# Wall cable trainer

**Who needs it, and why**
- Hotel gyms, physiotherapy rooms and small studios want cable training but have no floor space for a free-standing machine.
- The product is a wall-mounted cable trainer. The user pulls two handles on cables against an adjustable load, and each hand works independently.

**Targets**
- Load: at least 300 N at each handle, in steps of 20 N or less. It is set from the front without lifting loose weights, and feels the same through the whole pull.
- Reach: at least 1,900 mm of cable from each side.
- Pull height: from 300 mm or lower to 1,650 mm or higher, in steps of 75 mm or less. Any catch works with one hand at 40 N or less.
- Direction: the outlet follows the user from 45° inward to 90° outward.
- The front covers the moving load and lets users watch their posture.

**Room and site**
- The fixed structure is at most 2,350 mm high and 1,250 mm wide, and stands at most 150 mm off the wall. Only what the user handles, and the cable outlets, may stand out further.
- The floor may carry the weight. Walls are masonry, or studwork with battens, and take M10 anchors.
- No mains supply.
- Two installers with a hand truck; no single lift above 100 kg.

**Use**
- Heated rooms, sweat, daily wet wiping.
- 500 pulls a day on each side for ten years. A worn cable is changed with the machine on the wall.
- Takes standard snap-on handles.
- EN ISO 20957-1 and -2 apply.

**Business**
- 400 a year, at a works cost of no more than €1,500.
- The maker is a gym-equipment builder with general metalworking, machining, welding and finishing. Outside suppliers cover foundry work, plastics, glass, extrusions, upholstery, springs, rope, electronics and catalogue gym parts.

---

## Loads to design for

I size each side for 350 N at the handle, a little above the 300 N asked. A cable turned through 90° loads its pulley with √2 × 350 = 495 N, and one turned back on itself with 700 N. Both hands pulling forward draw the machine off the wall with 700 N.

## Weights, lifted half as far as the hand moves

Elastic cords or springs pull harder as they stretch, and a motor needs mains. Weights keep the force even, and a pin sets them from the front.

Lifting the stack as far as the handle moves would need 1,900 mm of lift. Even at 2,350 mm high, the 105 mm below the stack and the 336 mm taken by pulleys and rod brackets above leave about 1,900 mm, with nothing for the weights. So the cable carries the stack on a pulley: the stack rises half as far, and the hand feels half its weight.

Each stack has 19 plates and a top plate, 27.5 mm thick, so it is 550 mm high. A plate is 270 × 70 × 27.5 mm less its holes, about 0.47 litres of cast iron or 3.4 kg. That is 17 N a step. With its stem the stack weighs about 70 kg, or 343 N at the hand. The lift is 1,107 mm, which gives 2,214 mm of cable.

## Two stacks inside 150 mm

A rail in front of its stack would add the carriage's 50.8 mm to the depth and bring it to about 183 mm. I put the stacks side by side in the middle, 12 mm apart, and a rail outside each upright. The plates are wide and shallow for the same reason. The frame is 1,100 mm wide.

Swinging arms are the other way to change the pull height. To cover 1,350 mm of height each must be at least 675 mm long. Swung parallel to the wall, two of them need 1,350 mm of width; swung forward, they stand far out from the wall. A carriage on a rail needs neither.

## A cable with both ends on the carriage

If the cable's tail were fixed to the frame, moving the carriage would lift the stack or leave slack. I fix the tail to the carriage as well. One run shortens as the other lengthens, and the stack stays still.

From the handle the cable goes up over the rail's top pulley, inward through the top beam, down round the stack's pulley, over two hanging pulleys, down inside the upright, under a bottom pulley and up to the carriage. It is 4 mm steel rope, coated to 5 mm, that breaks at 11.1 kN, about 32 times the working load.

## Rail, lock and swivelling head

The rail is 38.1 mm square stainless tube with a 3 mm wall. A coat would wear under the sliding carriage. A 350 N pull at mid-span gives 350 × 1,970 / 4 = 172 N·m, about 50 MPa across a lock hole and up to three times that at its edge, which the life test must load 1.8 million times.

Twenty-six holes at 64 mm set the height. A spring pushes a 10 mm plunger into a 12 mm hole, where 350 N makes 4.5 MPa of shear. The knob draws it 8 mm, against 15 N at first and 29 N at the end.

The head has two pulleys one above the other and turns on an upright pin beside the rail. The cable's end stop nests between the pulleys, and a standard snap hook hangs from its eye.

## Setting the weight behind a closed front

The selector pin is 9.5 mm, in holes of 12 mm in the plate and 13 mm in the stem. Stack and stem can be 3 mm out of step before it is blocked. A magnet holds it in.

The pin's knob is only 14 mm thick and rises behind the front panel with 11.8 mm to spare. If the user leaves it up to 20 mm short, a 30° ramp behind the window's top pushes it in behind the panel.

The panel is 8 mm glossy black acrylic and weighs about 13 kg. Glass of that size would weigh 28 kg and could shatter in front of moving iron. A brace across its back would stand in the knobs' way.

## Frame and wall

Beams and uprights are 101.6 × 50.8 × 3 mm tube, deep enough to hide some of the cable runs and pulleys. Eight rubber feet carry the weight. Five M10 anchors keep the frame from tipping: three at 1,819 mm and two at 92 mm. A 700 N pull at 1,831 mm puts about 350 N on each of the two outer upper anchors, which sit next to the uprights. One hand alone, 530 mm from the middle, puts 350 × 805 / 550 = 512 N on the nearer one.

## Making 400 a year to the cost

- **Frame:** stock tube, sawn and milled, with laser-cut tabs, welded and powder-coated. No tooling beyond jigs.
- **Weight plates:** 15,200 a year justify a foundry pattern. They are sand-cast, faced and drilled.
- **Pulleys:** the eight in view are turned aluminium, anodised red. The eight hidden ones are catalogue nylon pulleys, chosen for the cost target.
- **Carriage liners:** moulded acetal that clips into the sleeve, which needs even walls and draft.
- **Bought:** bearings, rope, hooks, strap handles, feet, bumpers, plate bushes, magnets and fasteners.

## Order of assembly

1. Weld and coat the frame; fit rivet nuts and feet.
2. Lay the finished cables through the bare frame, push the fixed pulleys into their bights and bolt them. Screw on the backing strips.
3. Build each rail with its carriage and top pulley. Lift its top into the top beam's slot, swing the foot in and bolt it from the front.
4. Clamp the cable's stud to the carriage. Thread the stop on the other end, fit the eye, slide the stop over it and clip on the handle.
5. On site, anchor the frame. Then fit rods, bumpers, plates, top plates, brackets and stack pulleys, take up the slack, and screw on the panel last.

## Check against the brief

- **Load and step:** met, 343 N and 17 N. **Even feel:** to be tested, as the four or five pulleys that turn with each pull add friction.
- **Reach:** met, 2,214 mm.
- **Pull height:** met, 231 to 1,831 mm in 64 mm steps. At the lowest setting the handle's strap lies on the floor.
- **Catch:** to be tested. The spring asks 29 N at most, but the friction of a pin that carries the carriage's weight comes on top. Above 40 N the spring must be softer. The selector magnet's pull must be measured too.
- **Direction:** met, about 50° inward, and outward past 90° until the wall stops it.
- **Covered load:** missed at the 68 mm selector windows, where a hand fits through while a stack is raised; covered elsewhere in front. Before release each window must get a clear door that springs shut once the weight is set, at some cost and one more movement for the user, and the safety test must judge it.
- **Posture:** to be tested; black acrylic gives a dark reflection, about 4% of the light. If that is too little, the panel must be mirrored.
- **Size:** met, 2,110 mm high, 1,100 mm wide, and 132.5 mm off the wall over the panel's washers.
- **Wall:** not shown. The M10 anchors' hold in the weakest wall, with prying, must be worked out before release.
- **Floor, no mains, standard handles:** met by eight feet, no electric parts and an 8 × 80 mm snap hook.
- **Single lift:** met by my sum, about 85 kg for the frame without weights: tubes 41, rails 13, strips 10, the rest about 20.
- **Cable change on the wall:** to be tested. The swaged ball is meant to pass every pulley and slot, so that the old cable draws in the new one.
- **Ten years' use, sweat and wiping, EN ISO 20957:** to be tested.
- **Works cost:** not costed; parts and hours must first be summed against the €1,500. Stock tube, few tools and catalogue pulleys serve it.

Trade-offs that I accept:

- At the top setting, facing forward, the cable runs 10.7° askew (32 mm over 170 mm). The groove clears 12°, but the cable's wear there stays open: if it is too fast, the top hole must go.
- The cable's way is longest at that setting, so slack is set there and the cable is a little looser lower down.

Two things I don't accept:

- The unbraced panel gives under a push: an estimated 7 to 11 mm between the windows at 100 N, to be tested. The knobs pass 11.8 mm behind it higher up, and the push that closes this gap isn't worked out. If a leaning user can reach it, the panel needs an upright rib between the knobs' ways.
- A selector pin left more than 20 mm short will strike the panel, and may crack it or be knocked out and drop the plates. Before release the window doors must reach into the windows, and be shown to push such a pin well within the ramp's reach as they shut: a door flat on the panel would leave it 11.8 + 8 = 19.8 mm short, at the ramp's very limit. The model doesn't have these doors yet: its windows are still open.

design.py (build123d, millimetres) builds the pieces and their assembly, and ends with product, the parts list, where each made piece names the folder of its shop programs. Its other words: bodies: what moves as one, the first standing still; joins: how the copies of a body hold; joints: a tree, each at 0 in the pose drawn; stops: copies that meet at the end of a range; couples: gears, screws, belts and cables; springs: their two ends; cables: drawn only; order: each copy with the way it comes from, and how far; show: about six seconds of the product at work; stands: false if it is held, hung or bolted down; mounted: what a wall, door or bench holds; carries: the load of its use; yearly: how many are made in a year; spec: the ratings, loads, sizes and flows of such a product; tolerances: datums, sizes and fits that matter, by piece. Part 1 of 2:

FILE: design.py
"""Slim wall cable trainer: two weight stacks behind a black mirror panel, and a pulley carriage on a rail at each side."""
from math import asin, atan2, cos, degrees, hypot, radians, sin, sqrt, tan

from build123d import *


THIN, SHEET, PLATE, HEAVY, THICK = 1.52, 3.04, 4.76, 6.35, 7.94  # stock thicknesses
BEND_R = {PLATE: PLATE, HEAVY: 8}  # inner radius for each
EDGE = 0.4  # chamfer on turned pieces
M4, M6, M8, M10, M16 = 4, 6, 8, 10, 16
M6_CLEAR = 6.6
NUT_H, JAM_NUT_H, M6_WASHER_T, M10_WASHER_T = 8.4, 5, 1.6, 2
INSERT_D, INSERT_HEAD, INSERT_L, INSERT_PLAIN = 9, 12, 13, 5  # countersunk M6 rivet nut, wherever a screw enters a tube

# Frame
HEIGHT, WIDTH = 2110, 1100
DEPTH = 120  # over the wall plates
TUBE_D, TUBE_H, TUBE_R = 101.6, 50.8, 6
WALL = 3  # of all box tubes
FOOT_D, FOOT_H = 36, 18
FOOT_FLOOR, FOOT_RECESS = 3, 18
FEET = [(x, y) for x in (-415, -140, 140, 415) for y in (-28, 28)]
BEAM_L, CAP_BEVEL, UPRIGHT_X = WIDTH - 2 * SHEET, 2, 336
BASE_Z, TOP_Z, MID_Z = FOOT_H + TUBE_H / 2, HEIGHT - TUBE_H / 2, (FOOT_H + HEIGHT) / 2
SILL, LINTEL = FOOT_H + TUBE_H, HEIGHT - TUBE_H
OPENING = 2 * UPRIGHT_X - TUBE_H
WALL_Y = DEPTH - TUBE_D / 2
UPPER_Z, UPPER_H, LOWER_Z, LOWER_H, WALL_LEG, ANCHOR_X, ANCHOR_HOLE = 1819, 100, 92, 40, 55, 275, 12  # M10 bolts into masonry, or into battens across the studs
STRIP_OUT = 530
STRIP_IN, STRIP_HOLE = 320, 8
SLOT_R = 3.5  # corners of milled slots

# Panel
PANEL_W, PANEL_H, PANEL_R = 710, 2080, 12
PANEL_T = 8  # stiff enough without a brace, which would cross the selector knobs' way
PANEL_HOLE = 10  # the screws are done up lightly, 0.5 N m, so that the acrylic can grow in its holes
WINDOW_W, WINDOW_H, WINDOW_Z = 68, 590, 371
RAMP, RAMP_DEPTH = 30, 6
SCREW_ROWS = (554, 830, MID_Z, 1332, 1574, 1905)
WASHER_D, WASHER_TOP, WASHER_H, WASHER_RIM, WASHER_HOLE, SINK_D = 20, 15, 4.5, 1.8, 6.4, 13.44  # countersink for ISO 10642 M6

# Pulleys and cable
CABLE_D, PULLEY_D, PULLEY_W, PITCH_R, GROOVE_R, FLANK = 5, 80, 20, 36, 3, 40  # the wide groove lets the cable run off 12 degrees askew, clear of the rim
BEARING_D, BEARING_W, BEARING_SEAT, RACE_D, SHOULDER_D = 30, 9, 29.99, 16.4, 26  # sealed 6200; the seat has the ISO fit M7
CLIP_D, CLIP_T, CLIP_GROOVE, CLIP_AT = 31.4, 1.2, 1.3, BEARING_W / 2 + 0.15  # circlip DIN 472 for 30
GAP = 22.5  # between the cheeks of every pulley; they are welded over a gauge, and spring the last tenths
SPACER_D, SPACER_L = 15.875, (GAP - BEARING_W) / 2
PIN_D, PIN_HOLE, PIN_PLAY, TAP_DEPTH, PILOT_DEPTH = 9.98, 10.3, 0.8, 14, 18  # axles, tapped M6 at both ends
CHEEK_R, TOP_DROP, FOOT_RISE, FOOT_X = 44, 17, 24, 381
TAB_R, HANG_DROP, HANG_X = 15, 61, 295  # hanging pulleys
TONGUE_H, TONGUE_PLAY = 10, 0.6  # by which the rail's cheeks stand in the top beam
TAIL_W, TAIL_L = 29.5, 80  # by which they run on down inside the rail, past its notch

# Rails
RAIL, RAIL_R, RAIL_X, RAIL_PLAY, RAIL_SHORT = 38.1, 4, 467, 0.4, 2
RAIL_L, RAIL_TAB_R, RAIL_TAB_W = LINTEL - SILL - 2 * RAIL_SHORT, 15, 40  # the rail stands on its bolt, clear of both beams
NOTCH_BELOW = 48  # deep enough for its round corners to clear the cheeks
LEVELS, LEVEL_PITCH, FIRST_LEVEL, LEVEL_HOLE = 26, 64, 1937, 12
STOP_SCREW_Z, STOP_HEAD = 145, 10
SET_LEVEL = (12, 10)  # left, right

# Carriage: heights from the lock pin, depths from the rail's axis
SLEEVE, SLEEVE_R, SLEEVE_L, SLEEVE_TOP, SLEEVE_HOLE = 50.8, 9.5, 200, 24.5, 10.5
SLEEVE_MID, SLEEVE_FLAT = SLEEVE_TOP - SLEEVE_L / 2, SLEEVE - 2 * SLEEVE_R
LINER_L, LINER_FLANGE, LINER_OUT, LINER_IN = 18, 2.5, 44.5, 38.5
BARB_AT, BARB_D, BARB_H, BARB_HOLE, LATCH_W, SLIT = 15, 5, 1, 6, 8, 3
PIVOT_X, PIVOT_AHEAD, HEAD_DROP, LUG_GAP, LUG_R, LUG_SLANT = 63, 8, 105, 63.5, 11, 19
BARREL_D, BARREL_L, CAP_AF, CAP_H = 22.225, 40, 19.05, 4
BARREL_BORE, BARREL_THREAD, CAP_THREAD, CAP_PITCH, CAP_HOLE = 15, 20, 18, 1, 10.2  # M16 x 1
RELIEF_D, RELIEF_W = 14.5, 1.5  # behind a thread
PLUNGER_D, NOSE_EDGE, NOSE_IN = 10, 0.3, 6  # slim and square-ended, so that it finds the next hole if the carriage is let go
COLLAR_D, COLLAR_L, SHOULDER, LOCK_STROKE = 14.5, 4, 11.4, 8
SPRING_WIRE, SPRING_D, SPRING_COILS, SPRING_FREE, SPRING_L = 1.1, 14, 4, 27, BARREL_L - CAP_THREAD - COLLAR_L  # 15 N at rest, 29 N pulled
KNOB_D, KNOB_T, KNOB_L, KNOB_NECK = 45, 10, 40, 23
KNOB_THREAD, KNOB_RELIEF_D, KNOB_TAP, KNOB_PILOT, KNOB_GAP = 15, 6.2, 18, 23, 0.5  # M8, screwed home against a step on the plunger
SPRING_AT, CAP_AT = SLEEVE / 2 + COLLAR_L, SLEEVE / 2 + BARREL_L
KNOB_AT = CAP_AT + CAP_H + KNOB_GAP
PLUNGER_BODY, PLUNGER_STEM = SPRING_AT - RAIL / 2 + NOSE_IN, KNOB_AT + KNOB_THREAD - SPRING_AT
LUG_SPAN = LUG_GAP + 2 * THICK
PIVOT_L = LUG_SPAN + PIN_PLAY  # its washers are clamped on its own ends, and don't draw the lugs together
STUD_X = RAIL_X - FOOT_X - PITCH_R  # plumb over the cable where it leaves the bottom pulley
STUD_BELOW, STUD_THREAD = 15, 45  # its nuts take up 20 of the cable's stretch, with the shank still in the lower lug
STUD_L = STUD_BELOW + LUG_SPAN + NUT_H + 2
SWAGE_D, SWAGE_L, ROPE_HOLE, ROPE_MOUTH = 7.5, 34, 4.2, 5  # barrel for 4 mm rope, as it is before swaging

# Swivel head: x from the pivot toward the user
HUB_D, HUB_L = 15.875, 60.5
BUSH_D, BUSH_L, BUSH_FLANGE_D, BUSH_FLANGE = 12, 9, 18, 1  # ISO 3547
WEB_H, HEAD_REACH, HEAD_PITCH, LOBE_R, WAIST = 56, 60, 82, 37.5, 17
TOE_IN = 41

# Weight stacks
STACK_X, PLATES, PLATE_T, PLATE_D = 141, 19, 27.5, 70
STACK_Y = 10  # stacks and black pulleys stand back, so that the selector knobs rise 12 clear of the panel
PLATE_W, PLATE_R, PLATE_EDGE, DRAFT = 270, 6, 1.5, 1.5
ROD_D, ROD_PITCH, ROD_SEAT, ROD_LEAD = 19.05, 127, 19.5, 1
RUNNER_BORE, RUNNER_D, RUNNER_L, RUNNER_HEAD_D, RUNNER_HEAD, RUNNER_ROOM = 20, 24, 25, 27.5, 2, 2.5  # a bush in each rod hole of each plate
BUMPER_D, BUMPER_H = 56, 28
PAD_W, PAD_D = 196, 80
STEM_D, STEM_HOLE, STEM_SEAT, STEM_TAIL, STEM_NECK, STEM_THREAD, STEM_PILOT = 22.225, 24, 22.5, 12, 28, 25, 30
TIP_L, TIP_D, TIP_SEAT = 16, 10, 12
ROLL_PIN_D, ROLL_PIN_L = 8, 60
GUIDE_SEAT, GUIDE_D, GUIDE_BORE, GUIDE_L, GUIDE_HEAD_D, GUIDE_HEAD = 25, 25.1, 19.5, 26, 32, 12
LIP_D, LIP_L, LIP_ROOM_D, LIP_ROOM = 25.7, 3.5, 28, 5.3  # the bush's barb, and its recess under the top plate
TAKE_UP = 4  # how far the fork screws down to take up slack
BRACKET_W, BRACKET_H, BRACKET_R, BRACKET_HEEL, BRACKET_PITCH = 64, 90, 16, 20, 42
SELECT_HOLE, SELECT_KNOB_D, SELECT_KNOB_T, SELECT_CONE, SELECT_DISH = 12, 34, 14, 2.5, 1.5  # the flat knob rises behind the panel
SELECT_D, SELECT_L, SELECT_SEAT, SELECT_NECK_D, SELECT_NECK = 9.525, 74, 8, 24, 9
STEM_CROSS_HOLE = 13  # the pin still goes in when pile and stem are 3 out of step
MAGNET_D, MAGNET_BORE, MAGNET_T, MAGNET_POCKET = 20, 10, 3, 20.5
STACK_Z = SILL + THICK + BUMPER_H
STACK_H = (PLATES + 1) * PLATE_T
FORK_Z = STACK_H + STEM_NECK + 2 * NUT_H + TAKE_UP
ROD_XS = [side * STACK_X + way * ROD_PITCH / 2 for side in (-1, 1) for way in (-1, 1)]
ROD_Z = FOOT_H + WALL
ROD_L = int(UPPER_Z + BRACKET_H / 2 - HEAVY - ROD_Z)  # ends just under the bracket's upper lug
HANDLE_LOAD = 350  # N: half of a 70 kg stack
LIFT = UPPER_Z - BRACKET_H / 2 - STACK_Z - STACK_H - GUIDE_HEAD

# Cable end and handle
STOP_D, STOP_NOSE_D, STOP_L, DROOP = 38, 32, 27, 20
EYE_D, EYE_AT, EYE_NOSE, EYE_HOLE = 18.8, 33.5, 10.5, 13
EYE_BACK, EYE_SEAT, CABLE_HOLE, BALL_D, BALL_HOLE = 12, 19, 5.5, 9.5, 10  # the eye's keyhole
EYE_SCREW_AT, EYE_SCREW_MOUTH, EYE_SCREW_HOLE, EYE_SCREW_SINK, EYE_SCREW_HEAD = 17, 18, 4.5, 12, 8.96  # ISO 10642 M4
HOOK_WIRE, HOOK_BIG, HOOK_SMALL, HOOK_SPAN, HOOK_LEAN = 8, 16, 9.5, 46.5, 25  # DIN 5299 8 x 80
RING_WIRE, RING_R, RING_H, RING_TWIST = 6, 18, 33, 15
STRAP_W, STRAP_T, STRAP_NECK, STRAP_DROP, PLY_GAP = 25, 2, 34, 172, 0.04
GRIP_L, GRIP_D, GRIP_FLANGE_D, GRIP_FLANGE, GRIP_END = 135, 35, 45, 4, 12
GRIP_BORE, GRIP_CORE = 26, 30

X, Y, Z = Vector(1, 0, 0), Vector(0, 1, 0), Vector(0, 0, 1)
FRONT = Rot(90, 0, 0)  # turns a piece's z toward the user
GROOVE_AT = PITCH_R - CABLE_D / 2 + GROOVE_R
GROOVE_HALF = GROOVE_R / cos(radians(FLANK)) + (PULLEY_D / 2 - GROOVE_AT) * tan(radians(FLANK))
STRIP_SCREWS = [(UPRIGHT_X, z) for z in (BASE_Z, *SCREW_ROWS[::2], TOP_Z)] + [(STRIP_OUT - 20, z) for z in (BASE_Z, TOP_Z)]
RAMPS = [(side * STACK_X, WINDOW_Z + (WINDOW_H - WINDOW_W) / 2 - MID_Z, 0) for side in (-1, 1)]
RAMP_R = WINDOW_W / 2 + RAMP_DEPTH / tan(radians(RAMP))
PANEL_SCREWS = [(x, z) for x in (-UPRIGHT_X, UPRIGHT_X) for z in (BASE_Z, *SCREW_ROWS, TOP_Z)] + [(0, BASE_Z), (0, TOP_Z)]

# Slots in one wall of a tube (x, y, length, width)
HAND_ROOM = 50  # beside a recessed pulley: the cable's end is drawn down there
BASE_SLOTS = [(side * FOOT_X, 0, PULLEY_D - 4, GAP) for side in (-1, 1)]
RECESS_SLOTS = [(side * (STACK_X - HAND_ROOM / 2), STACK_Y, PULLEY_D + 6 + HAND_ROOM, GAP) for side in (-1, 1)]
TONGUE_SLOTS = [(side * RAIL_X, 0, 2 * CHEEK_R + TONGUE_PLAY, GAP + 2 * PLATE + TONGUE_PLAY) for side in (-1, 1)]
FOOT_NOTCH, HANG_NOTCH = (66, GAP), (106, GAP + 2 * STACK_Y)

# Seats of rivet nuts (mouths, direction)
BEAM_NUTS = [([(x, -TUBE_D / 2, 0) for x, z in PANEL_SCREWS if z == BASE_Z], Y),
             ([(side * x, TUBE_D / 2, 0) for side in (-1, 1) for x, z in STRIP_SCREWS if z == BASE_Z], -Y)]
FOOT_NUTS = ([(x, y, -TUBE_H / 2) for x, y in FEET], Z)
UPRIGHT_NUTS = [([(0, -way * TUBE_D / 2, z - SILL) for z in SCREW_ROWS], way * Y) for way in (-1, 1)]
RAIL_NUT = ([(-RAIL / 2, 0, STOP_SCREW_Z - SILL)], X)

# Drilled holes: mouths, direction, diameter, depth
ROD_SEATS = ([(x, STACK_Y, TUBE_H / 2) for x in ROD_XS], -Z, ROD_SEAT, WALL)
TIP_HOLES = ([(side * STACK_X, STACK_Y, TUBE_H / 2) for side in (-1, 1)], -Z, STEM_HOLE, WALL)  # the stem dips in when a dropped stack squeezes its bumpers
RELIEFS = ([(x + u * (length / 2 - 2.5), v * width / 2, -TUBE_H / 2) for x, _, length, width in TONGUE_SLOTS for u in (-1, 1) for v in (-1, 1)],
           Z, 2 * SLOT_R, WALL)  # for the corners of the cheeks' tongues
RAIL_HOLES = [([(0, -RAIL / 2, FIRST_LEVEL - k * LEVEL_PITCH - SILL) for k in range(LEVELS)], Y, LEVEL_HOLE, WALL),
              ([(0, -RAIL / 2, FOOT_RISE)], Y, M6_CLEAR, RAIL), ([(0, -RAIL / 2, LINTEL - TOP_DROP - SILL)], Y, PIN_HOLE, RAIL)]
SLEEVE_HOLES = [([(0, -SLEEVE / 2, 0)], Y, SLEEVE_HOLE, WALL),
                ([(0, SLEEVE / 2, SLEEVE_MID + way * (SLEEVE_L / 2 - BARB_AT)) for way in (-1, 1)], -Y, BARB_HOLE, WALL)]
BRACKET_TAPS = ([(x + way * BRACKET_PITCH / 2, 0, 0) for x in ROD_XS for way in (-1, 1)], Z, M6, HEAVY)
STEM_HOLES = [([(0, -STEM_D / 2, (k + 0.5) * PLATE_T) for k in range(PLATES)], Y, STEM_CROSS_HOLE, STEM_D),
              ([(0, -STEM_D / 2, STACK_H - PLATE_T / 2)], Y, ROLL_PIN_D, STEM_D)]
EYE_HOLES = [([(0, -EYE_D / 2, 0)], Y, BALL_HOLE, EYE_D), ([(EYE_D / 2, 0, EYE_AT)], -X, EYE_HOLE, EYE_D)]
EYE_TAP = ([(0, -EYE_D / 2, EYE_SCREW_AT)], Y, M4, EYE_D)


# Features that many pieces share

def boss(d, z0, z1, mode=Mode.ADD):
    with Locations((0, 0, (z0 + z1) / 2)):
        Cylinder(d / 2, abs(z1 - z0), mode=mode)


def bore(d, z0, z1):
    boss(d, z0, z1, Mode.SUBTRACT)


def hexagon(af, z0, z1, mode=Mode.ADD):
    with BuildSketch(Plane.XY.offset(z0)) as outline:
        RegularPolygon(af / 2, 6, major_radius=False)
    extrude(outline.sketch, z1 - z0, mode=mode)


def drill(*rows):
    for mouths, along, d, depth in rows:
        with Locations(*[Plane(mouth, z_dir=along) for mouth in mouths]):
            Hole(d / 2, depth)


def nut_seats(*rows):
    with Locations(*[Plane(mouth, z_dir=-along) for mouths, along in rows for mouth in mouths]):
        CounterSinkHole(INSERT_D / 2, INSERT_HEAD / 2, WALL, counter_sink_angle=90)


def break_ends(piece, size=EDGE):
    levels = piece.edges().group_by(Axis.Z)
    chamfer(levels[0] + levels[-1], size)


def ring(outer, inner, length):
    with BuildPart() as piece:
        boss(outer, 0, length)
        bore(inner, 0, length)
    return piece.part


def box_tube(plane, w, h, r, length):
    with BuildPart() as tube:
        with BuildSketch(plane):
            RectangleRounded(w, h, r)
            RectangleRounded(w - 2 * WALL, h - 2 * WALL, r - WALL, mode=Mode.SUBTRACT)
        extrude(amount=length)
    return tube.part


def tab_outline(r, reach, width, heel=0):
    """A round end at the origin, whose flanks open to a foot at y = reach; the last heel of them is parallel."""
    knee = reach - heel
    lean = atan2(width / 2, knee) - asin(r / hypot(width / 2, knee))
    flank = [(r * cos(lean), -r * sin(lean)), *[(width / 2, y) for y in sorted({knee, reach})]]
    with BuildSketch() as outline:
        Circle(r)
        Polygon(*flank, *[(-x, y) for x, y in reversed(flank)], align=None)
    return outline.sketch


def tab(r, reach, width, t, hole=PIN_HOLE):
    with BuildPart() as piece:
        extrude(tab_outline(r, reach, width), t, dir=Z)
        Hole(hole / 2)
    return piece.part


def channel(span, leg, width, t):
    """A bent U with its back on z = 0 and its legs at both ends of x."""
    with BuildPart() as piece:
        with BuildSketch(Plane.XZ):
            with Locations((0, leg)):
                RectangleRounded(span, 2 * leg, BEND_R[t] + t)
                RectangleRounded(span - 2 * t, 2 * (leg - t), BEND_R[t], mode=Mode.SUBTRACT)
        extrude(amount=width / 2, both=True)
        split(bisect_by=Plane.XY.offset(leg), keep=Keep.BOTTOM)
    return piece.part


# Frame

def beam(slots, way):
    with BuildPart() as piece:
        add(box_tube(Plane.YZ.offset(-BEAM_L / 2), TUBE_D, TUBE_H, TUBE_R, BEAM_L))
        with BuildSketch(Plane.XY.offset(way * TUBE_H / 2)):
            for x, y, length, width in slots:
                with Locations((x, y)):
                    RectangleRounded(length, width, SLOT_R)
        extrude(amount=-way * WALL, mode=Mode.SUBTRACT)
        nut_seats(*BEAM_NUTS)
    return piece.part


def make_base_beam():
    with BuildPart() as piece:
        add(beam(BASE_SLOTS, 1))
        nut_seats(FOOT_NUTS)
        drill(ROD_SEATS, TIP_HOLES)
    return piece.part


def make_top_beam():
    with BuildPart() as piece:
        add(beam(RECESS_SLOTS + TONGUE_SLOTS, -1))
        drill(RELIEFS)
    return piece.part


def make_upright():
    """Drilled alike in front and behind, so that it serves either side."""
    with BuildPart() as piece:
        add(box_tube(Plane.XY, TUBE_H, TUBE_D, TUBE_R, LINTEL - SILL))
        for way, z, (length, width) in ((1, 0, FOOT_NOTCH), (-1, LINTEL - SILL, HANG_NOTCH)):
            with BuildSketch(Plane.YZ.offset(way * TUBE_H / 2)), Locations((0, z)):
                RectangleRounded(width, 2 * length, SLOT_R)
            extrude(amount=-way * WALL, mode=Mode.SUBTRACT)
        nut_seats(*UPRIGHT_NUTS)
    return piece.part


def make_end_cap():
    with BuildPart() as piece:
        with BuildSketch():
            RectangleRounded(TUBE_H, TUBE_D, TUBE_R)
        extrude(amount=SHEET)
        chamfer(piece.edges().group_by(Axis.Z)[-1], CAP_BEVEL)
    return piece.part


def wall_plate(height, t, anchors):
    with BuildPart() as piece:
        add(channel(OPENING, WALL_LEG, height, t))
        with GridLocations(2 * ANCHOR_X / (anchors - 1), 0, anchors, 1):
            Hole(ANCHOR_HOLE / 2)
    return piece.part


def make_upper_wall_plate():
    with BuildPart() as piece:
        add(wall_plate(UPPER_H, HEAVY, 3))
        drill(BRACKET_TAPS)
    return piece.part


def make_lower_wall_plate():
    return wall_plate(LOWER_H, PLATE, 2)


def make_stack_pad():
    """Leads the blow of a dropped stack out to the base beam's side walls."""
    with BuildPart() as piece:
        with BuildSketch():
            RectangleRounded(PAD_W, PAD_D, PLATE_R)
        extrude(amount=THICK)
        with Locations((0, STACK_Y)), GridLocations(ROD_PITCH / 2, 0, 3, 1):
            Hole(STEM_HOLE / 2)
    return piece.part


def make_long_tab():
    return tab(TAB_R, HANG_DROP, 2 * TAB_R, SHEET)


def make_short_tab():
    return tab(TAB_R, TOP_DROP, 2 * TAB_R, SHEET)


def make_rail_tab():
    return tab(RAIL_TAB_R, FOOT_RISE, RAIL_TAB_W, PLATE, M6_CLEAR)


def make_foot_cheek():
    """Fills the corner between base beam and upright."""
    with BuildPart() as piece:
        with BuildSketch():
            Circle(CHEEK_R)
            Rectangle(CHEEK_R, CHEEK_R, align=(Align.MAX, Align.MIN))
            with Locations((UPRIGHT_X + TUBE_H / 2 - FOOT_X, -FOOT_RISE)):
                Rectangle(2 * CHEEK_R, 2 * CHEEK_R, align=Align.MIN, mode=Mode.INTERSECT)
        extrude(amount=SHEET)
        Hole(PIN_HOLE / 2)
    return piece.part


def make_backing_strip():
    with BuildPart() as piece:
        with BuildSketch():
            with Locations(((STRIP_IN + STRIP_OUT) / 2 - UPRIGHT_X, 0)):
                RectangleRounded(STRIP_OUT - STRIP_IN, PANEL_H, 3)
            with Locations([(x - UPRIGHT_X, z - MID_Z) for x, z in STRIP_SCREWS]):
                Circle(STRIP_HOLE / 2, mode=Mode.SUBTRACT)
        extrude(amount=THIN)
    return piece.part


def make_mirror_panel():
    with BuildPart() as piece:
        with BuildSketch():
            RectangleRounded(PANEL_W, PANEL_H, PANEL_R)
            with Locations((0, WINDOW_Z - MID_Z)), GridLocations(2 * STACK_X, 0, 2, 1):
                SlotOverall(WINDOW_H, WINDOW_W, rotation=90, mode=Mode.SUBTRACT)
            with Locations([(x, z - MID_Z) for x, z in PANEL_SCREWS]):
                Circle(PANEL_HOLE / 2, mode=Mode.SUBTRACT)
        extrude(amount=PANEL_T)
        with Locations(*[Plane(centre, z_dir=-Z) for centre in RAMPS]):
            CounterSinkHole(WINDOW_W / 4, RAMP_R, counter_sink_angle=180 - 2 * RAMP)
    return piece.part


def make_red_washer():
    with BuildPart() as piece:
        with BuildSketch(Plane.XZ):
            Polygon((0, 0), (WASHER_D / 2, 0), (WASHER_D / 2, WASHER_RIM), (WASHER_TOP / 2, WASHER_H), (0, WASHER_H), align=None)
        revolve()
        with Locations((0, 0, WASHER_H)):
            CounterSinkHole(WASHER_HOLE / 2, SINK_D / 2, counter_sink_angle=90)
    return piece.part

# Pulleys

def groove():
    """The cable's groove in section: a round root between two flanks."""
    x, y = GROOVE_AT - GROOVE_R * sin(radians(FLANK)), GROOVE_R * cos(radians(FLANK))
    with BuildSketch() as section:
        with BuildLine():
            Polyline((x, -y), (PULLEY_D / 2, -GROOVE_HALF), (PULLEY_D / 2, GROOVE_HALF), (x, y))
            ThreePointArc((x, y), (GROOVE_AT - GROOVE_R, 0), (x, -y))
        make_face()
    return section.sketch


def make_red_pulley():
    with BuildPart() as piece:
        Cylinder(PULLEY_D / 2, PULLEY_W)
        break_ends(piece, 1)
        with BuildSketch(Plane.XZ):
            add(groove())
        revolve(mode=Mode.SUBTRACT)
        Hole(SHOULDER_D / 2)
        bore(BEARING_SEAT, -BEARING_W / 2, PULLEY_W)  # a 6200 bearing is pressed in lightly, and lies between shoulder and circlip
        bore(CLIP_D, CLIP_AT, CLIP_AT + CLIP_GROOVE)
    return piece.part


def make_spacer():
    return ring(SPACER_D, PIN_HOLE, SPACER_L)


def tapped_pin(length):
    end = length / 2
    with BuildPart() as piece:
        boss(PIN_D, -end, end)
        break_ends(piece)
        with Locations((0, 0, -end), (0, 0, end)):
            Hole(M6 / 2, TAP_DEPTH)
            Hole((M6 - 1) / 2, PILOT_DEPTH)
    return piece.part


def make_pulley_axle():
    """A little shorter than its grip, so that the screws in its ends clamp cheeks, spacers and inner ring."""
    return tapped_pin(GAP + 2 * SHEET - PIN_PLAY)


def make_top_axle():
    return tapped_pin(RAIL - PIN_PLAY)


def make_pivot_pin():
    return tapped_pin(PIVOT_L)


# Rails and carriages

def make_rail():
    with BuildPart() as piece:
        add(box_tube(Plane.XY.offset(RAIL_SHORT), RAIL, RAIL, RAIL_R, RAIL_L))
        with BuildSketch(Plane.YZ), Locations((0, LINTEL - TOP_DROP - SILL)):
            RectangleRounded(RAIL - 2 * WALL, 2 * NOTCH_BELOW, SLOT_R)
        extrude(amount=RAIL, both=True, mode=Mode.SUBTRACT)
        drill(*RAIL_HOLES)
        nut_seats(RAIL_NUT)
    return piece.part


def make_rail_cheek():
    """Welded along both edges of the rail's wall and on round the notch's bottom, so that it bridges the notch."""
    with BuildPart() as piece:
        with BuildSketch() as outline:
            Circle(CHEEK_R)
            split(bisect_by=Plane.XZ)
            Rectangle(2 * CHEEK_R, TOP_DROP + TONGUE_H, align=(Align.CENTER, Align.MIN))
            Rectangle(TAIL_W, TAIL_L, align=(Align.CENTER, Align.MAX))
            fillet([v for v in outline.vertices() if abs(v.Y) > 1], 3)
        extrude(amount=PLATE)
        Hole(PIN_HOLE / 2)
    return piece.part


def make_sleeve():
    with BuildPart() as piece:
        add(box_tube(Plane.XY.offset(SLEEVE_TOP - SLEEVE_L), SLEEVE, SLEEVE, SLEEVE_R, SLEEVE_L))
        drill(*SLEEVE_HOLES)
    return piece.part


def make_liner():
    """Clips into the sleeve's end by a sloping barb on a tongue, which the rail then backs."""
    with BuildPart() as piece:
        with BuildSketch():
            RectangleRounded(SLEEVE, SLEEVE, SLEEVE_R)
        extrude(amount=LINER_FLANGE)
        with BuildSketch():
            RectangleRounded(LINER_OUT, LINER_OUT, SLEEVE_R - WALL)
        extrude(amount=-LINER_L, taper=0.6)
        with BuildSketch(Plane.XY.offset(LINER_FLANGE)):
            RectangleRounded(LINER_IN, LINER_IN, RAIL_R)
        extrude(amount=-LINER_L - LINER_FLANGE, taper=-0.6, mode=Mode.SUBTRACT)
        with BuildSketch(Plane.XY.offset(-LINER_L)), Locations((0, LINER_OUT / 2)), GridLocations(LATCH_W + SLIT, 0, 2, 1):
            Rectangle(SLIT, 3 * WALL)
        extrude(amount=LINER_L - 1, taper=1, mode=Mode.SUBTRACT)
        with Locations(Pos(0, LINER_OUT / 2 + BARB_H / 2 - 0.15, -BARB_AT) * Rot(-90 - degrees(BARB_H / BARB_D), 0, 0)):
            Cylinder(BARB_D / 2, 2 * BARB_H, align=(Align.CENTER, Align.CENTER, Align.MAX))
    return piece.part


def make_lug():
    """Slants forward, clear of the head's pulleys; its foot spans the sleeve's side from corner to corner."""
    root = SLEEVE / 2 - PIVOT_X
    with BuildPart() as piece:
        add(tab(LUG_R, PIVOT_X, 2 * LUG_R, THICK), rotation=(0, 0, 90 - LUG_SLANT))
        split(bisect_by=Plane.YZ.offset(root))
        with BuildSketch(), Locations((root, PIVOT_AHEAD)):
            Polygon((0, -SLEEVE_FLAT / 2), (0.75 * SLEEVE_FLAT, 0), (0, SLEEVE_FLAT / 2), align=None)
        extrude(amount=THICK)
    return piece.part


def make_stud_lug():
    return tab(LUG_R, STUD_X - SLEEVE / 2, SLEEVE_FLAT, THICK)


def make_lock_barrel():
    with BuildPart() as piece:
        add(ring(BARREL_D, BARREL_BORE, BARREL_L))
        with Locations((0, 0, BARREL_L)):
            Hole(M16 / 2, BARREL_THREAD)
    return piece.part


def make_lock_cap():
    with BuildPart() as piece:
        boss(M16, -CAP_THREAD, -RELIEF_W)
        chamfer(piece.edges().sort_by(Axis.Z)[0], 0.5)
        boss(RELIEF_D, -RELIEF_W, 0)
        hexagon(CAP_AF, 0, CAP_H)
        Hole(CAP_HOLE / 2)
    return piece.part


def plunger_blank():
    with BuildPart() as piece:
        boss(PLUNGER_D, -PLUNGER_BODY, PLUNGER_STEM - KNOB_THREAD)
        boss(COLLAR_D, -COLLAR_L, 0)
        boss(SHOULDER, 0, SPRING_L - LOCK_STROKE)
        boss(M8, 0, PLUNGER_STEM)
        chamfer(piece.edges().sort_by(Axis.Z)[0], NOSE_EDGE)
        chamfer(piece.edges().sort_by(Axis.Z)[-1], 1)
    return piece.part


def make_plunger():
    """The spring presses its collar on the sleeve; pulled, its shoulder meets the cap."""
    with BuildPart() as piece:
        add(plunger_blank())
        with Locations((0, 0, PLUNGER_STEM - KNOB_THREAD)):
            add(ring(PLUNGER_D, KNOB_RELIEF_D, RELIEF_W), mode=Mode.SUBTRACT)
    return piece.part


def make_lock_spring():
    return ring(SPRING_D, SPRING_D - 2 * SPRING_WIRE, SPRING_L)


def make_lock_knob():
    with BuildPart() as piece:
        boss(KNOB_NECK, 0, KNOB_L)
        boss(KNOB_D, KNOB_L - KNOB_T, KNOB_L)
        fillet(piece.edges().filter_by(GeomType.CIRCLE).sort_by(Axis.Z)[1:], 2.5)
        Hole(M8 / 2, KNOB_TAP)
        Hole(6.8 / 2, KNOB_PILOT)
    return piece.part


def make_cable_stud():
    """Swaged on the cable's tail. Two nuts clamp it to the upper lug, and the lower lug steadies it."""
    with BuildPart() as piece:
        boss(SWAGE_D, -SWAGE_L, 0)
        boss(M10, 0, STUD_L)
        break_ends(piece, 0.8)
        with Locations(Plane((0, 0, -SWAGE_L), z_dir=-Z)):
            CounterSinkHole(ROPE_HOLE / 2, ROPE_MOUTH / 2, SWAGE_L - 1, counter_sink_angle=60)
    return piece.part


def make_swivel_tube():
    return ring(HUB_D, BUSH_D, HUB_L)


def make_swivel_web():
    with BuildPart() as piece:
        with BuildSketch():
            Rectangle(WEB_H, GAP)
        extrude(amount=PLATE)
    return piece.part


def make_swivel_cheek():
    lobes = [(HEAD_REACH, way * HEAD_PITCH / 2) for way in (-1, 1)]
    with BuildPart() as piece:
        with BuildSketch() as outline:
            with Locations((HUB_D / 2, 0)):
                Rectangle(HEAD_REACH + WAIST - HUB_D / 2, WEB_H, align=(Align.MIN, Align.CENTER))
            with Locations(lobes):
                Circle(LOBE_R)
            fillet([v for v in outline.vertices() if v.X > HUB_D and abs(v.Y) < WEB_H / 2 + 1], 5)
            with Locations(lobes):
                Circle(PIN_HOLE / 2, mode=Mode.SUBTRACT)
        extrude(amount=SHEET)
    return piece.part


# Weight stacks

def make_guide_rod():
    with BuildPart() as piece:
        boss(ROD_D, 0, ROD_L)
        break_ends(piece, ROD_LEAD)
    return piece.part


def make_rod_bracket():
    """The rod passes through the lower lug, which is also the stack's top stop, and ends under the upper one."""
    reach = WALL_Y - HEAVY - STACK_Y
    with BuildPart() as piece:
        add(channel(BRACKET_H, reach + BRACKET_R + 1, BRACKET_W, HEAVY))
        with BuildSketch(Plane.YZ), Locations((0, reach)):
            add(tab_outline(BRACKET_R, reach, BRACKET_W, BRACKET_HEEL), rotation=180)
        extrude(amount=BRACKET_H, both=True, mode=Mode.INTERSECT)
        drill(([(-BRACKET_H / 2, 0, reach)], X, ROD_SEAT, HEAVY))
        with BuildSketch(), GridLocations(0, BRACKET_PITCH, 1, 2):
            SlotOverall(2 * M6_CLEAR, M6_CLEAR)  # takes up the welded frame's scatter in height
        extrude(amount=HEAVY, mode=Mode.SUBTRACT)
    return piece.part


def plate_casting(stock=0):
    """Drafted from its middle plane; stock is what the mill takes off each face."""
    with BuildPart() as piece:
        with BuildSketch():
            RectangleRounded(PLATE_W, PLATE_D, PLATE_R)
        extrude(amount=PLATE_T / 2 + stock, both=True, taper=DRAFT)
        break_ends(piece, PLATE_EDGE + stock)
    return piece.part


def drilled_plate(rod_hole, stem_hole, cross_hole):
    with BuildPart() as piece:
        add(plate_casting())
        Hole(stem_hole / 2)
        with GridLocations(ROD_PITCH, 0, 2, 1):
            Hole(rod_hole / 2)
        drill(([(0, 0, 0)], Y, cross_hole, PLATE_D))
    return piece.part


def make_weight_plate():
    with BuildPart() as piece:
        add(drilled_plate(RUNNER_D, STEM_HOLE, SELECT_HOLE))
        with Locations((0, 0, PLATE_T / 2)), GridLocations(ROD_PITCH, 0, 2, 1):
            Hole(LIP_ROOM_D / 2, RUNNER_ROOM)
    return piece.part


def make_top_plate():
    with BuildPart() as piece:
        add(drilled_plate(GUIDE_SEAT, STEM_SEAT, ROLL_PIN_D))
        with Locations((0, 0, -PLATE_T / 2)), GridLocations(ROD_PITCH, 0, 2, 1):
            Hole(LIP_ROOM_D / 2, LIP_ROOM)
    return piece.part


def make_guide_bush():
    with BuildPart() as piece:
        boss(GUIDE_D, -GUIDE_L, 0)
        boss(LIP_D, -GUIDE_L, LIP_L - GUIDE_L)
        boss(GUIDE_HEAD_D, 0, GUIDE_HEAD)
        break_ends(piece, 1)
        Hole(GUIDE_BORE / 2)
    return piece.part


def make_stem():
    with BuildPart() as piece:
        boss(STEM_D, -STEM_TAIL, STACK_H + STEM_NECK)
        bore(TIP_SEAT, -STEM_TAIL, 0)
        Cone(TIP_SEAT / 2, 0, 0.3 * TIP_SEAT, align=(Align.CENTER, Align.CENTER, Align.MIN), mode=Mode.SUBTRACT)
        drill(*STEM_HOLES)
        with Locations((0, 0, STACK_H + STEM_NECK)):
            Hole(M10 / 2, STEM_THREAD)
            Hole((M10 - 1.5) / 2, STEM_PILOT)
    return piece.part


def make_stem_tip():
    """Leads the stem back into the plates that stayed down."""
    with BuildPart() as piece:  # a piece of its own, as the stem is too long for the lathe
        Cone(TIP_D / 2, STEM_D / 2, TIP_L, align=(Align.CENTER, Align.CENTER, Align.MAX))
        boss(TIP_SEAT + 0.05, 0, STEM_TAIL - 1)  # knurled
        chamfer(piece.edges().sort_by(Axis.Z)[-1], 1)
    return piece.part


def make_fork_block():
    """With two long tabs welded to its sides it is the stack pulley's fork."""
    with BuildPart() as piece:
        with BuildSketch():
            Rectangle(2 * TAB_R, GAP)
        extrude(amount=HEAVY)
        Hole(PIN_HOLE / 2)
    return piece.part


def make_selector_pin():
    with BuildPart() as piece:
        boss(SELECT_D, -SELECT_L, MAGNET_T)
        boss(SELECT_SEAT + 0.02, MAGNET_T, SELECT_KNOB_T - SELECT_DISH)  # knurled, and pressed into the knob
        chamfer(piece.edges().sort_by(Axis.Z)[0], 2)
        chamfer(piece.edges().sort_by(Axis.Z)[-1], EDGE)
    return piece.part


def make_selector_knob():
    """The fingertips hook behind its head, whose coned rim rides on the panel's ramp."""
    rim, slope = SELECT_KNOB_D / 2, SELECT_CONE / tan(radians(RAMP))
    with BuildPart() as piece:
        with BuildSketch(Plane.XZ) as section:
            Polygon((0, 0), (SELECT_NECK_D / 2, 0), (SELECT_NECK_D / 2, SELECT_NECK), (rim, SELECT_NECK), (rim, SELECT_KNOB_T - SELECT_CONE),
                    (rim - slope, SELECT_KNOB_T), (0, SELECT_KNOB_T), align=None)
            fillet([v for v in section.vertices() if v.X > 0 and v.Y > 0], 1)
        revolve()
        bore(MAGNET_POCKET, 0, MAGNET_T)
        bore(SELECT_KNOB_D / 2, SELECT_KNOB_T - SELECT_DISH, SELECT_KNOB_T)
        Hole(SELECT_SEAT / 2)
    return piece.part


# Cable end

def make_end_stop():
    """Goes on the cable over its ball, and then slides over the eye and shuts the keyhole."""
    with BuildPart() as piece:
        with BuildSketch(Plane.XZ) as section:
            with BuildLine():
                CenterArc((0, 0), STOP_D / 2, -90, 90)
                Polyline((STOP_D / 2, 0), (STOP_NOSE_D / 2, STOP_L), (0, STOP_L), (0, -STOP_D / 2))
            make_face()
            fillet(section.vertices().group_by(Axis.Y)[-1].sort_by(Axis.X)[-1], 3)
        revolve()
        Hole(BALL_HOLE / 2)
        bore(EYE_SEAT, -EYE_BACK, STOP_L)
        with Locations(Pos(0, -EYE_SCREW_MOUTH, EYE_SCREW_AT) * FRONT):
            CounterSinkHole(EYE_SCREW_HOLE / 2, EYE_SCREW_SINK / 2, EYE_SCREW_MOUTH, counter_sink_angle=90)
    return piece.part


def eye_blank():
    with BuildPart() as piece:
        boss(EYE_D, -EYE_BACK, EYE_AT + EYE_NOSE)
        fillet(piece.edges().sort_by(Axis.Z)[-1], 8)
        bore(CABLE_HOLE, -EYE_BACK, 0)
    return piece.part


def make_cable_eye():
    """The cable's swaged ball drops into the cross hole, and the cable into the slot behind it."""
    with BuildPart() as piece:
        add(eye_blank())
        drill(*EYE_HOLES, EYE_TAP)
        Box(CABLE_HOLE, EYE_D, EYE_BACK, align=(Align.CENTER, Align.MAX, Align.MAX), mode=Mode.SUBTRACT)
    return piece.part


# Bought parts

def socket_screw(d, length, head_d, head_h, key, crown=0.4):
    with BuildPart() as piece:
        boss(head_d, 0, head_h)
        fillet(piece.edges().sort_by(Axis.Z)[-1], crown)
        boss(d, -length, 0)
        hexagon(key, 0.4 * head_h, head_h, Mode.SUBTRACT)
    return piece.part


def countersunk_screw(d, length, head_d, key):
    with BuildPart() as piece:
        Cone(d / 2, head_d / 2, (head_d - d) / 2, align=(Align.CENTER, Align.CENTER, Align.MAX))
        boss(d, -length, 0)
        hexagon(key, -0.4 * d, 0, Mode.SUBTRACT)
    return piece.part


def make_axle_bolt():
    with BuildPart() as piece:
        hexagon(16, 0, 6.4)
        boss(M10, -45, 0)
    return piece.part


def nut(d, af, height, collar=0):
    with BuildPart() as piece:
        hexagon(af, 0, height)
        boss(af - 1, 0, height + collar)
        Hole(d / 2)
    return piece.part


def make_rivet_nut():
    with BuildPart() as piece:
        Cone(INSERT_D / 2, INSERT_HEAD / 2, (INSERT_HEAD - INSERT_D) / 2, align=(Align.CENTER, Align.CENTER, Align.MAX))
        boss(INSERT_D, -INSERT_L, 0)
        boss(INSERT_HEAD, -WALL - 1.6, -WALL)  # the fold behind the wall
        bore(7.4, -INSERT_PLAIN, 0)
        Hole(M6 / 2)
    return piece.part


def make_circlip():
    with BuildPart() as piece:  # without its eyes
        add(ring(CLIP_D, CLIP_D - 6, CLIP_T))
        Box(CLIP_D, 7, CLIP_D, align=(Align.MIN, Align.CENTER, Align.CENTER), mode=Mode.SUBTRACT)
    return piece.part


def flanged_bush(inner, outer, length, flange_d, flange):
    with BuildPart() as piece:
        boss(outer, flange - length, 0)
        boss(flange_d, 0, flange)
        Hole(inner / 2)
    return piece.part


def make_foot():
    with BuildPart() as piece:
        with BuildSketch():
            Circle(FOOT_D / 2)
        extrude(amount=FOOT_H, taper=5)
        with BuildSketch(Plane.XY.offset(FOOT_H)):
            Circle(FOOT_RECESS / 2)
        extrude(amount=FOOT_FLOOR - FOOT_H, taper=3, mode=Mode.SUBTRACT)
        fillet(piece.edges().group_by(Axis.Z)[-1], 1.5)
        Hole(M6_CLEAR / 2)
    return piece.part


def make_bumper():
    with BuildPart() as piece:
        with BuildSketch(Plane.XZ) as section:
            Polygon((ROD_SEAT / 2, 0), (BUMPER_D / 2, 0), (BUMPER_D / 2 - 3, BUMPER_H), (ROD_SEAT / 2, BUMPER_H), align=None)
            fillet(section.vertices().group_by(Axis.Y)[-1].sort_by(Axis.X)[-1], 3)
        revolve()
    return piece.part


def make_black_pulley():
    hub_r, hub_half, web_half, web_r, lip_r, rib = 18.5, 6.5, 1.75, 30, 38, 2
    half = [(0, hub_half), (hub_r, hub_half), (hub_r + 0.3, web_half), (web_r, web_half), (lip_r, PULLEY_W / 2), (PULLEY_D / 2, PULLEY_W / 2)]
    with BuildPart() as piece:
        with BuildSketch(Plane.XZ) as section:
            Polygon(*[(r, -z) for r, z in half], *reversed(half), align=None)
            fillet(section.vertices().filter_by_position(Axis.Y, -2, 2), 1.5)
            add(groove(), mode=Mode.SUBTRACT)
        revolve()
        with BuildSketch(), PolarLocations((hub_r + web_r) / 2, 8):
            Rectangle(web_r - hub_r + 6, rib)
        extrude(amount=BEARING_W / 2, both=True, taper=1.5)
        Hole(RACE_D / 2 + 0.1)
        for way in (-1, 1):
            bore(SHOULDER_D, way * BEARING_W / 2, way * PULLEY_W)
    return piece.part


def make_pulley_hub():
    """The black pulley's inner ring with its two hub bushes."""
    with BuildPart() as piece:
        boss(RACE_D, -GAP / 2, GAP / 2)
        for way in (-1, 1):
            boss(RACE_D + 2, way * (BEARING_W / 2 + 0.1), way * GAP / 2)
        Hole(M10 / 2 + 0.05)
    return piece.part


def wire_form(edges, d):
    with BuildPart() as piece:
        for edge in edges:
            with BuildSketch(Plane(edge @ 0, z_dir=edge % 0, x_dir=Y)):
                Circle(d / 2)
            sweep(path=edge)
    return piece.part

def make_snap_hook():
    """Its body and its gate."""
    lean = degrees(asin((HOOK_BIG - HOOK_SMALL) / HOOK_SPAN))
    big = FRONT * CenterArc((0, 0), HOOK_BIG, -lean, 180 + 2 * lean)
    small = FRONT * CenterArc((0, -HOOK_SPAN), HOOK_SMALL, 180 + lean, 180 - 2 * lean)
    back, opening = Line(small @ 1, big @ 0), Line(big @ 1, small @ 0)
    with BuildPart() as gate:
        add(wire_form([opening], HOOK_WIRE))
        with Locations(Plane(opening @ 0.5, z_dir=opening % 0)):
            Cylinder(6, 16)  # the screw lock
    return wire_form([small, back, big], HOOK_WIRE), gate.part


def make_d_ring():
    with BuildLine(Plane.XZ) as path:
        FilletPolyline((-RING_R, RING_H - RING_R), (-RING_R, 0), (RING_R, 0), (RING_R, RING_H - RING_R), radius=5)
        CenterArc((0, RING_H - RING_R), RING_R, 0, 180)
    return wire_form(path.edges(), RING_WIRE)


def strap_path():
    """Down from the sewn neck, through the grip and up again."""
    neck, side = (RING_WIRE - STRAP_T + PLY_GAP) / 2, (GRIP_L + STRAP_T) / 2
    half = [(neck, -RING_WIRE / 2), (neck, -STRAP_NECK), (side, 33 - STRAP_DROP), (side, -STRAP_DROP)]
    with BuildLine(Plane.XZ) as path:
        FilletPolyline(*[(-x, z) for x, z in half], *reversed(half), radius=(8, 40, 4, 4, 40, 8))
    return path.wire()


def ring_tab_path():
    """Folded over the ring's bar, with one end of the strap bar-tacked to each leg."""
    r = (RING_WIRE + STRAP_T + PLY_GAP) / 2
    with BuildLine(Plane.XZ) as path:
        Line((r, 3 - STRAP_NECK), (r, 0))
        CenterArc((0, 0), r, 0, 180)
        Line((-r, 0), (-r, 3 - STRAP_NECK))
    return path.wire()


def webbing(path):
    with BuildPart() as piece:
        with BuildSketch(Plane(path @ 0)):
            Rectangle(STRAP_T, STRAP_W)
        sweep(path=path)
    return piece.part


def make_strap():
    return webbing(strap_path())


def make_ring_tab():
    return webbing(ring_tab_path())


def make_grip_core():
    end, collar = GRIP_L / 2, GRIP_D / 2 - 1
    with BuildPart() as piece:
        with BuildSketch(Plane.XZ) as section:
            Polygon((GRIP_BORE / 2, 0), (GRIP_CORE / 2, 0), (GRIP_CORE / 2, end - GRIP_END - 0.3), (collar, end - GRIP_END), (collar, end - GRIP_FLANGE),
                    (GRIP_FLANGE_D / 2, end - GRIP_FLANGE + 0.5), (GRIP_FLANGE_D / 2, end), (GRIP_BORE / 2 + 0.6, end), align=None)
            fillet(section.vertices().group_by(Axis.X)[-2].sort_by(Axis.Y)[-1], 4)
            fillet(section.vertices().group_by(Axis.X)[-1], 1)
            fillet(section.vertices().group_by(Axis.Y)[-1].sort_by(Axis.X)[0], 5)
        revolve()
        mirror(about=Plane.XY)
    return piece.part


def make_grip_sleeve():
    end, collar = GRIP_L / 2 - GRIP_END, GRIP_D / 2 - 1
    with BuildPart() as piece:
        with BuildSketch(Plane.XZ):
            with BuildLine():
                Polyline((collar, end), (GRIP_CORE / 2, end - 0.3), (GRIP_CORE / 2, 0.3 - end), (collar, -end))
                ThreePointArc((collar, -end), (GRIP_D / 2, 0), (collar, end))
            make_face()
        revolve()
    return piece.part


# Places, left side first

def ends(at, span):
    """Two places that face away from each other along an axle."""
    return [at * Rot(0, turn, 0) * Pos(Z=span / 2) for turn in (0, 180)]


def cheeks(at, t, gap=GAP):
    """Two flat pieces that lie the same way round, a gap apart."""
    return [at * Pos(Z=gap / 2), at * Pos(Z=-gap / 2 - t)]


SIDES = (-1, 1)
halves = [Rot(Z=180), Rot()]  # x points outward
SAG = (LEVEL_HOLE - PLUNGER_D) / 2  # a carriage hangs with its plunger on the hole's lower edge
carriages = [Pos(side * RAIL_X, 0, FIRST_LEVEL - (level - 1) * LEVEL_PITCH - SAG) for side, level in zip(SIDES, SET_LEVEL)]
pivots, anchors = ([at * Pos(side * x, y, -HEAD_DROP) for at, side in zip(carriages, SIDES)] for x, y in ((PIVOT_X, -PIVOT_AHEAD), (-STUD_X, 0)))
heads = [at * Rot(Z=-90 - side * TOE_IN) for at, side in zip(pivots, SIDES)]
stacks = [Pos(side * STACK_X, STACK_Y, STACK_Z) for side in SIDES]
plates = [at * Pos(Z=(k + 0.5) * PLATE_T) for k in range(PLATES) for at in stacks]
selectors = [at * Pos(Y=-PLATE_D / 2) * FRONT for at in plates[-2:]]


def axles(x, z, y=0):
    return [Pos(Y=y) * half * Pos(x, 0, z) * FRONT for half in halves]


uppers, lowers = ([at * Pos(HEAD_REACH, 0, way * HEAD_PITCH / 2) * FRONT for at in heads] for way in (1, -1))
tops, recessed = axles(RAIL_X, LINTEL - TOP_DROP), axles(STACK_X, LINTEL - TOP_DROP, STACK_Y)
bottoms, rail_feet = axles(FOOT_X, SILL + FOOT_RISE), [Pos(side * RAIL_X, 0, SILL + FOOT_RISE) * FRONT for side in SIDES]
inners, outers = axles(STACK_X + 2 * PITCH_R, LINTEL - HANG_DROP, STACK_Y), axles(HANG_X, LINTEL - HANG_DROP, STACK_Y)
riders = axles(STACK_X, STACK_Z + FORK_Z + HANG_DROP, STACK_Y)
# Pulleys count in pairs: upper 1, lower 3, bottom 5, top 7; rider 9, recessed 11, outer 13, inner 15.
red_axles, black_axles = uppers + lowers + bottoms + tops, riders + recessed + outers + inners
bolts = [Pos(at.position) * FRONT for at in black_axles]
BOLT_GRIP = GAP + 2 * SHEET + 2 * M10_WASHER_T
# Mouths of the rivet nuts, with z out of the tube.
stop_nuts = [Pos(side * RAIL_X - RAIL / 2, 0, STOP_SCREW_Z) * Rot(Y=-90) for side in SIDES]
feet = [Pos(x, y, FOOT_H) * Rot(X=180) for x, y in FEET]
panel_nuts = [Pos(x, -TUBE_D / 2, z) * FRONT for x, z in PANEL_SCREWS]
strip_nuts = [Pos(side * x, TUBE_D / 2, z) * Rot(X=-90) for side in SIDES for x, z in STRIP_SCREWS]
rivet_nuts = stop_nuts + feet + panel_nuts + strip_nuts
# Two on each pin: the red pulleys' axles 1 to 8, pivots 9 and 10; then one at each rail's foot, and the panel's.
pin_washers = [*[p for at in uppers + lowers + bottoms for p in ends(at, GAP + 2 * SHEET)], *[p for at in tops for p in ends(at, RAIL)],
               *[p for at in pivots for p in ends(at, PIVOT_L)]]
rail_washers, rail_nuts = ([ends(at, RAIL + RAIL_PLAY + 2 * PLATE)[k] for at in rail_feet] for k in (0, 1))
panel_washers = [at * Pos(Z=PANEL_T) for at in panel_nuts]
foot_washers = [at * Pos(Z=FOOT_FLOOR) for at in feet]
bracket_washers = [Pos(x, WALL_Y - 2 * HEAVY, UPPER_Z) * FRONT for x, _, _ in BRACKET_TAPS[0]]

# The end stop nests between the rims of the head's pulleys; hook, ring and strap hang from its eye.
STOP_X = HEAD_REACH + sqrt((PULLEY_D / 2 + sqrt((STOP_D / 2) ** 2 - GROOVE_HALF ** 2)) ** 2 - (HEAD_PITCH / 2) ** 2)
end_stops = [at * Pos(STOP_X) * Rot(Y=90 + DROOP) for at in heads]
hooks = [at * Pos(STOP_X * X + (EYE_AT - 2.4) * X.rotate(Axis.Y, DROOP) + HOOK_BIG * X.rotate(Axis.Y, HOOK_LEAN)) for at in heads]
rings = [at * Pos(Z=(HOOK_WIRE + RING_WIRE) / 2 - HOOK_SPAN - HOOK_SMALL - RING_H) * Rot(Z=RING_TWIST) for at in hooks]
grips = [at * Pos(Z=STRAP_T / 2 - STRAP_DROP - sqrt(GRIP_BORE ** 2 - STRAP_W ** 2) / 2) * Rot(Y=90) for at in rings]

if __name__ == "__main__":
    upright, end_cap, foot, strip, red_washer = make_upright(), make_end_cap(), make_foot(), make_backing_strip(), make_red_washer()
    long_tab, short_tab, rail_tab, foot_cheek = make_long_tab(), make_short_tab(), make_rail_tab(), make_foot_cheek()
    red_pulley, spacer, circlip, black_pulley, pulley_hub = make_red_pulley(), make_spacer(), make_circlip(), make_black_pulley(), make_pulley_hub()
    pulley_axle, top_axle, pivot_pin, cable_stud = make_pulley_axle(), make_top_axle(), make_pivot_pin(), make_cable_stud()
    rail, rail_cheek, sleeve, liner, lug, stud_lug = make_rail(), make_rail_cheek(), make_sleeve(), make_liner(), make_lug(), make_stud_lug()
    barrel, cap, plunger, spring, knob = make_lock_barrel(), make_lock_cap(), make_plunger(), make_lock_spring(), make_lock_knob()
    swivel_tube, swivel_web, swivel_cheek = make_swivel_tube(), make_swivel_web(), make_swivel_cheek()
    pivot_bush = flanged_bush(10.05, BUSH_D + 0.04, BUSH_L, BUSH_FLANGE_D, BUSH_FLANGE)
    plate_bush = flanged_bush(RUNNER_BORE, RUNNER_D + 0.08, RUNNER_L, RUNNER_HEAD_D, RUNNER_HEAD)
    stack_pad, guide_rod, bracket, bumper, guide_bush = make_stack_pad(), make_guide_rod(), make_rod_bracket(), make_bumper(), make_guide_bush()
    weight_plate, top_plate, stem, stem_tip, fork_block = make_weight_plate(), make_top_plate(), make_stem(), make_stem_tip(), make_fork_block()
    selector_pin, selector_knob, magnet = make_selector_pin(), make_selector_knob(), ring(MAGNET_D, MAGNET_BORE, MAGNET_T)
    end_stop, cable_eye, cable_ball, d_ring = make_end_stop(), make_cable_eye(), Sphere(BALL_D / 2), make_d_ring()
    snap_hook, hook_gate = make_snap_hook()
    strap, ring_tab, grip_core, grip_sleeve = make_strap(), make_ring_tab(), make_grip_core(), make_grip_sleeve()
    inner_ring, outer_ring = ring(RACE_D, M10, BEARING_W), ring(BEARING_D, RACE_D + 0.2, BEARING_W)
    rivet_nut, axle_bolt, roll_pin = make_rivet_nut(), make_axle_bolt(), ring(ROLL_PIN_D, 5, ROLL_PIN_L)
    axle_screw, panel_screw, rail_bolt = (countersunk_screw(M6, length, SINK_D, 4) for length in (16, 30, 65))
    button_screw, foot_screw = (socket_screw(M6, length, 10.5, 3.3, 4, 2.8) for length in (14, 16))
    stop_screw = socket_screw(M6, 12, STOP_HEAD, 6, 5)
    fork_bolt, eye_screw = socket_screw(M10, 40, 16, 10, 8), countersunk_screw(M4, 16, EYE_SCREW_HEAD, 2.5)
    lock_nut, plain_nut, jam_nut, rail_nut = nut(M10, 16, NUT_H, 3), nut(M10, 16, NUT_H), nut(M10, 16, JAM_NUT_H), nut(M6, 10, 5.2, 1.8)
    small_washer, axle_washer = ring(12, 6.4, M6_WASHER_T), ring(20, 10.5, M10_WASHER_T)
    assembly = Compound(children=[
        Pos(Z=BASE_Z) * make_base_beam(),  # Base beam-1
        Pos(Z=TOP_Z) * make_top_beam(),  # Top beam-1
        *[half * Pos(UPRIGHT_X, 0, SILL) * upright for half in halves],  # Upright
        *[half * Pos(BEAM_L / 2, 0, z) * Rot(Y=90) * end_cap for z in (BASE_Z, TOP_Z) for half in halves],  # End cap
        Pos(0, WALL_Y, UPPER_Z) * FRONT * make_upper_wall_plate(),  # Upper wall plate-1
        Pos(0, WALL_Y, LOWER_Z) * FRONT * make_lower_wall_plate(),  # Lower wall plate-1
        *[p * long_tab for at in outers + inners for p in cheeks(at, SHEET)],  # Long tab
        *[p * short_tab for at in recessed for p in cheeks(at, SHEET)],  # Short tab
        *[p * Rot(Z=180) * rail_tab for at in rail_feet for p in cheeks(at, PLATE, RAIL + RAIL_PLAY)],  # Rail tab
        *[p * foot_cheek for at in bottoms for p in cheeks(at, SHEET)],  # Foot cheek
        *[Pos(side * STACK_X, 0, SILL) * stack_pad for side in SIDES],  # Stack pad
        *[at * rivet_nut for at in rivet_nuts],  # Rivet nut
        *[at * foot for at in feet],  # Foot
        *[Pos(0, TUBE_D / 2 + THIN, MID_Z) * FRONT * half * Pos(UPRIGHT_X) * strip for half in halves],  # Backing strip
        Pos(0, -TUBE_D / 2, MID_Z) * FRONT * make_mirror_panel(),  # Mirror panel-1
        *[at * red_washer for at in pin_washers + rail_washers + panel_washers],  # Red washer
        *[at * Pos(Z=WASHER_H) * axle_screw for at in pin_washers],  # Axle screw, thread lock
        *[at * Pos(Z=WASHER_H) * panel_screw for at in panel_washers],  # Panel screw, nylon patch
        *[at * small_washer for at in foot_washers + bracket_washers],  # Small washer
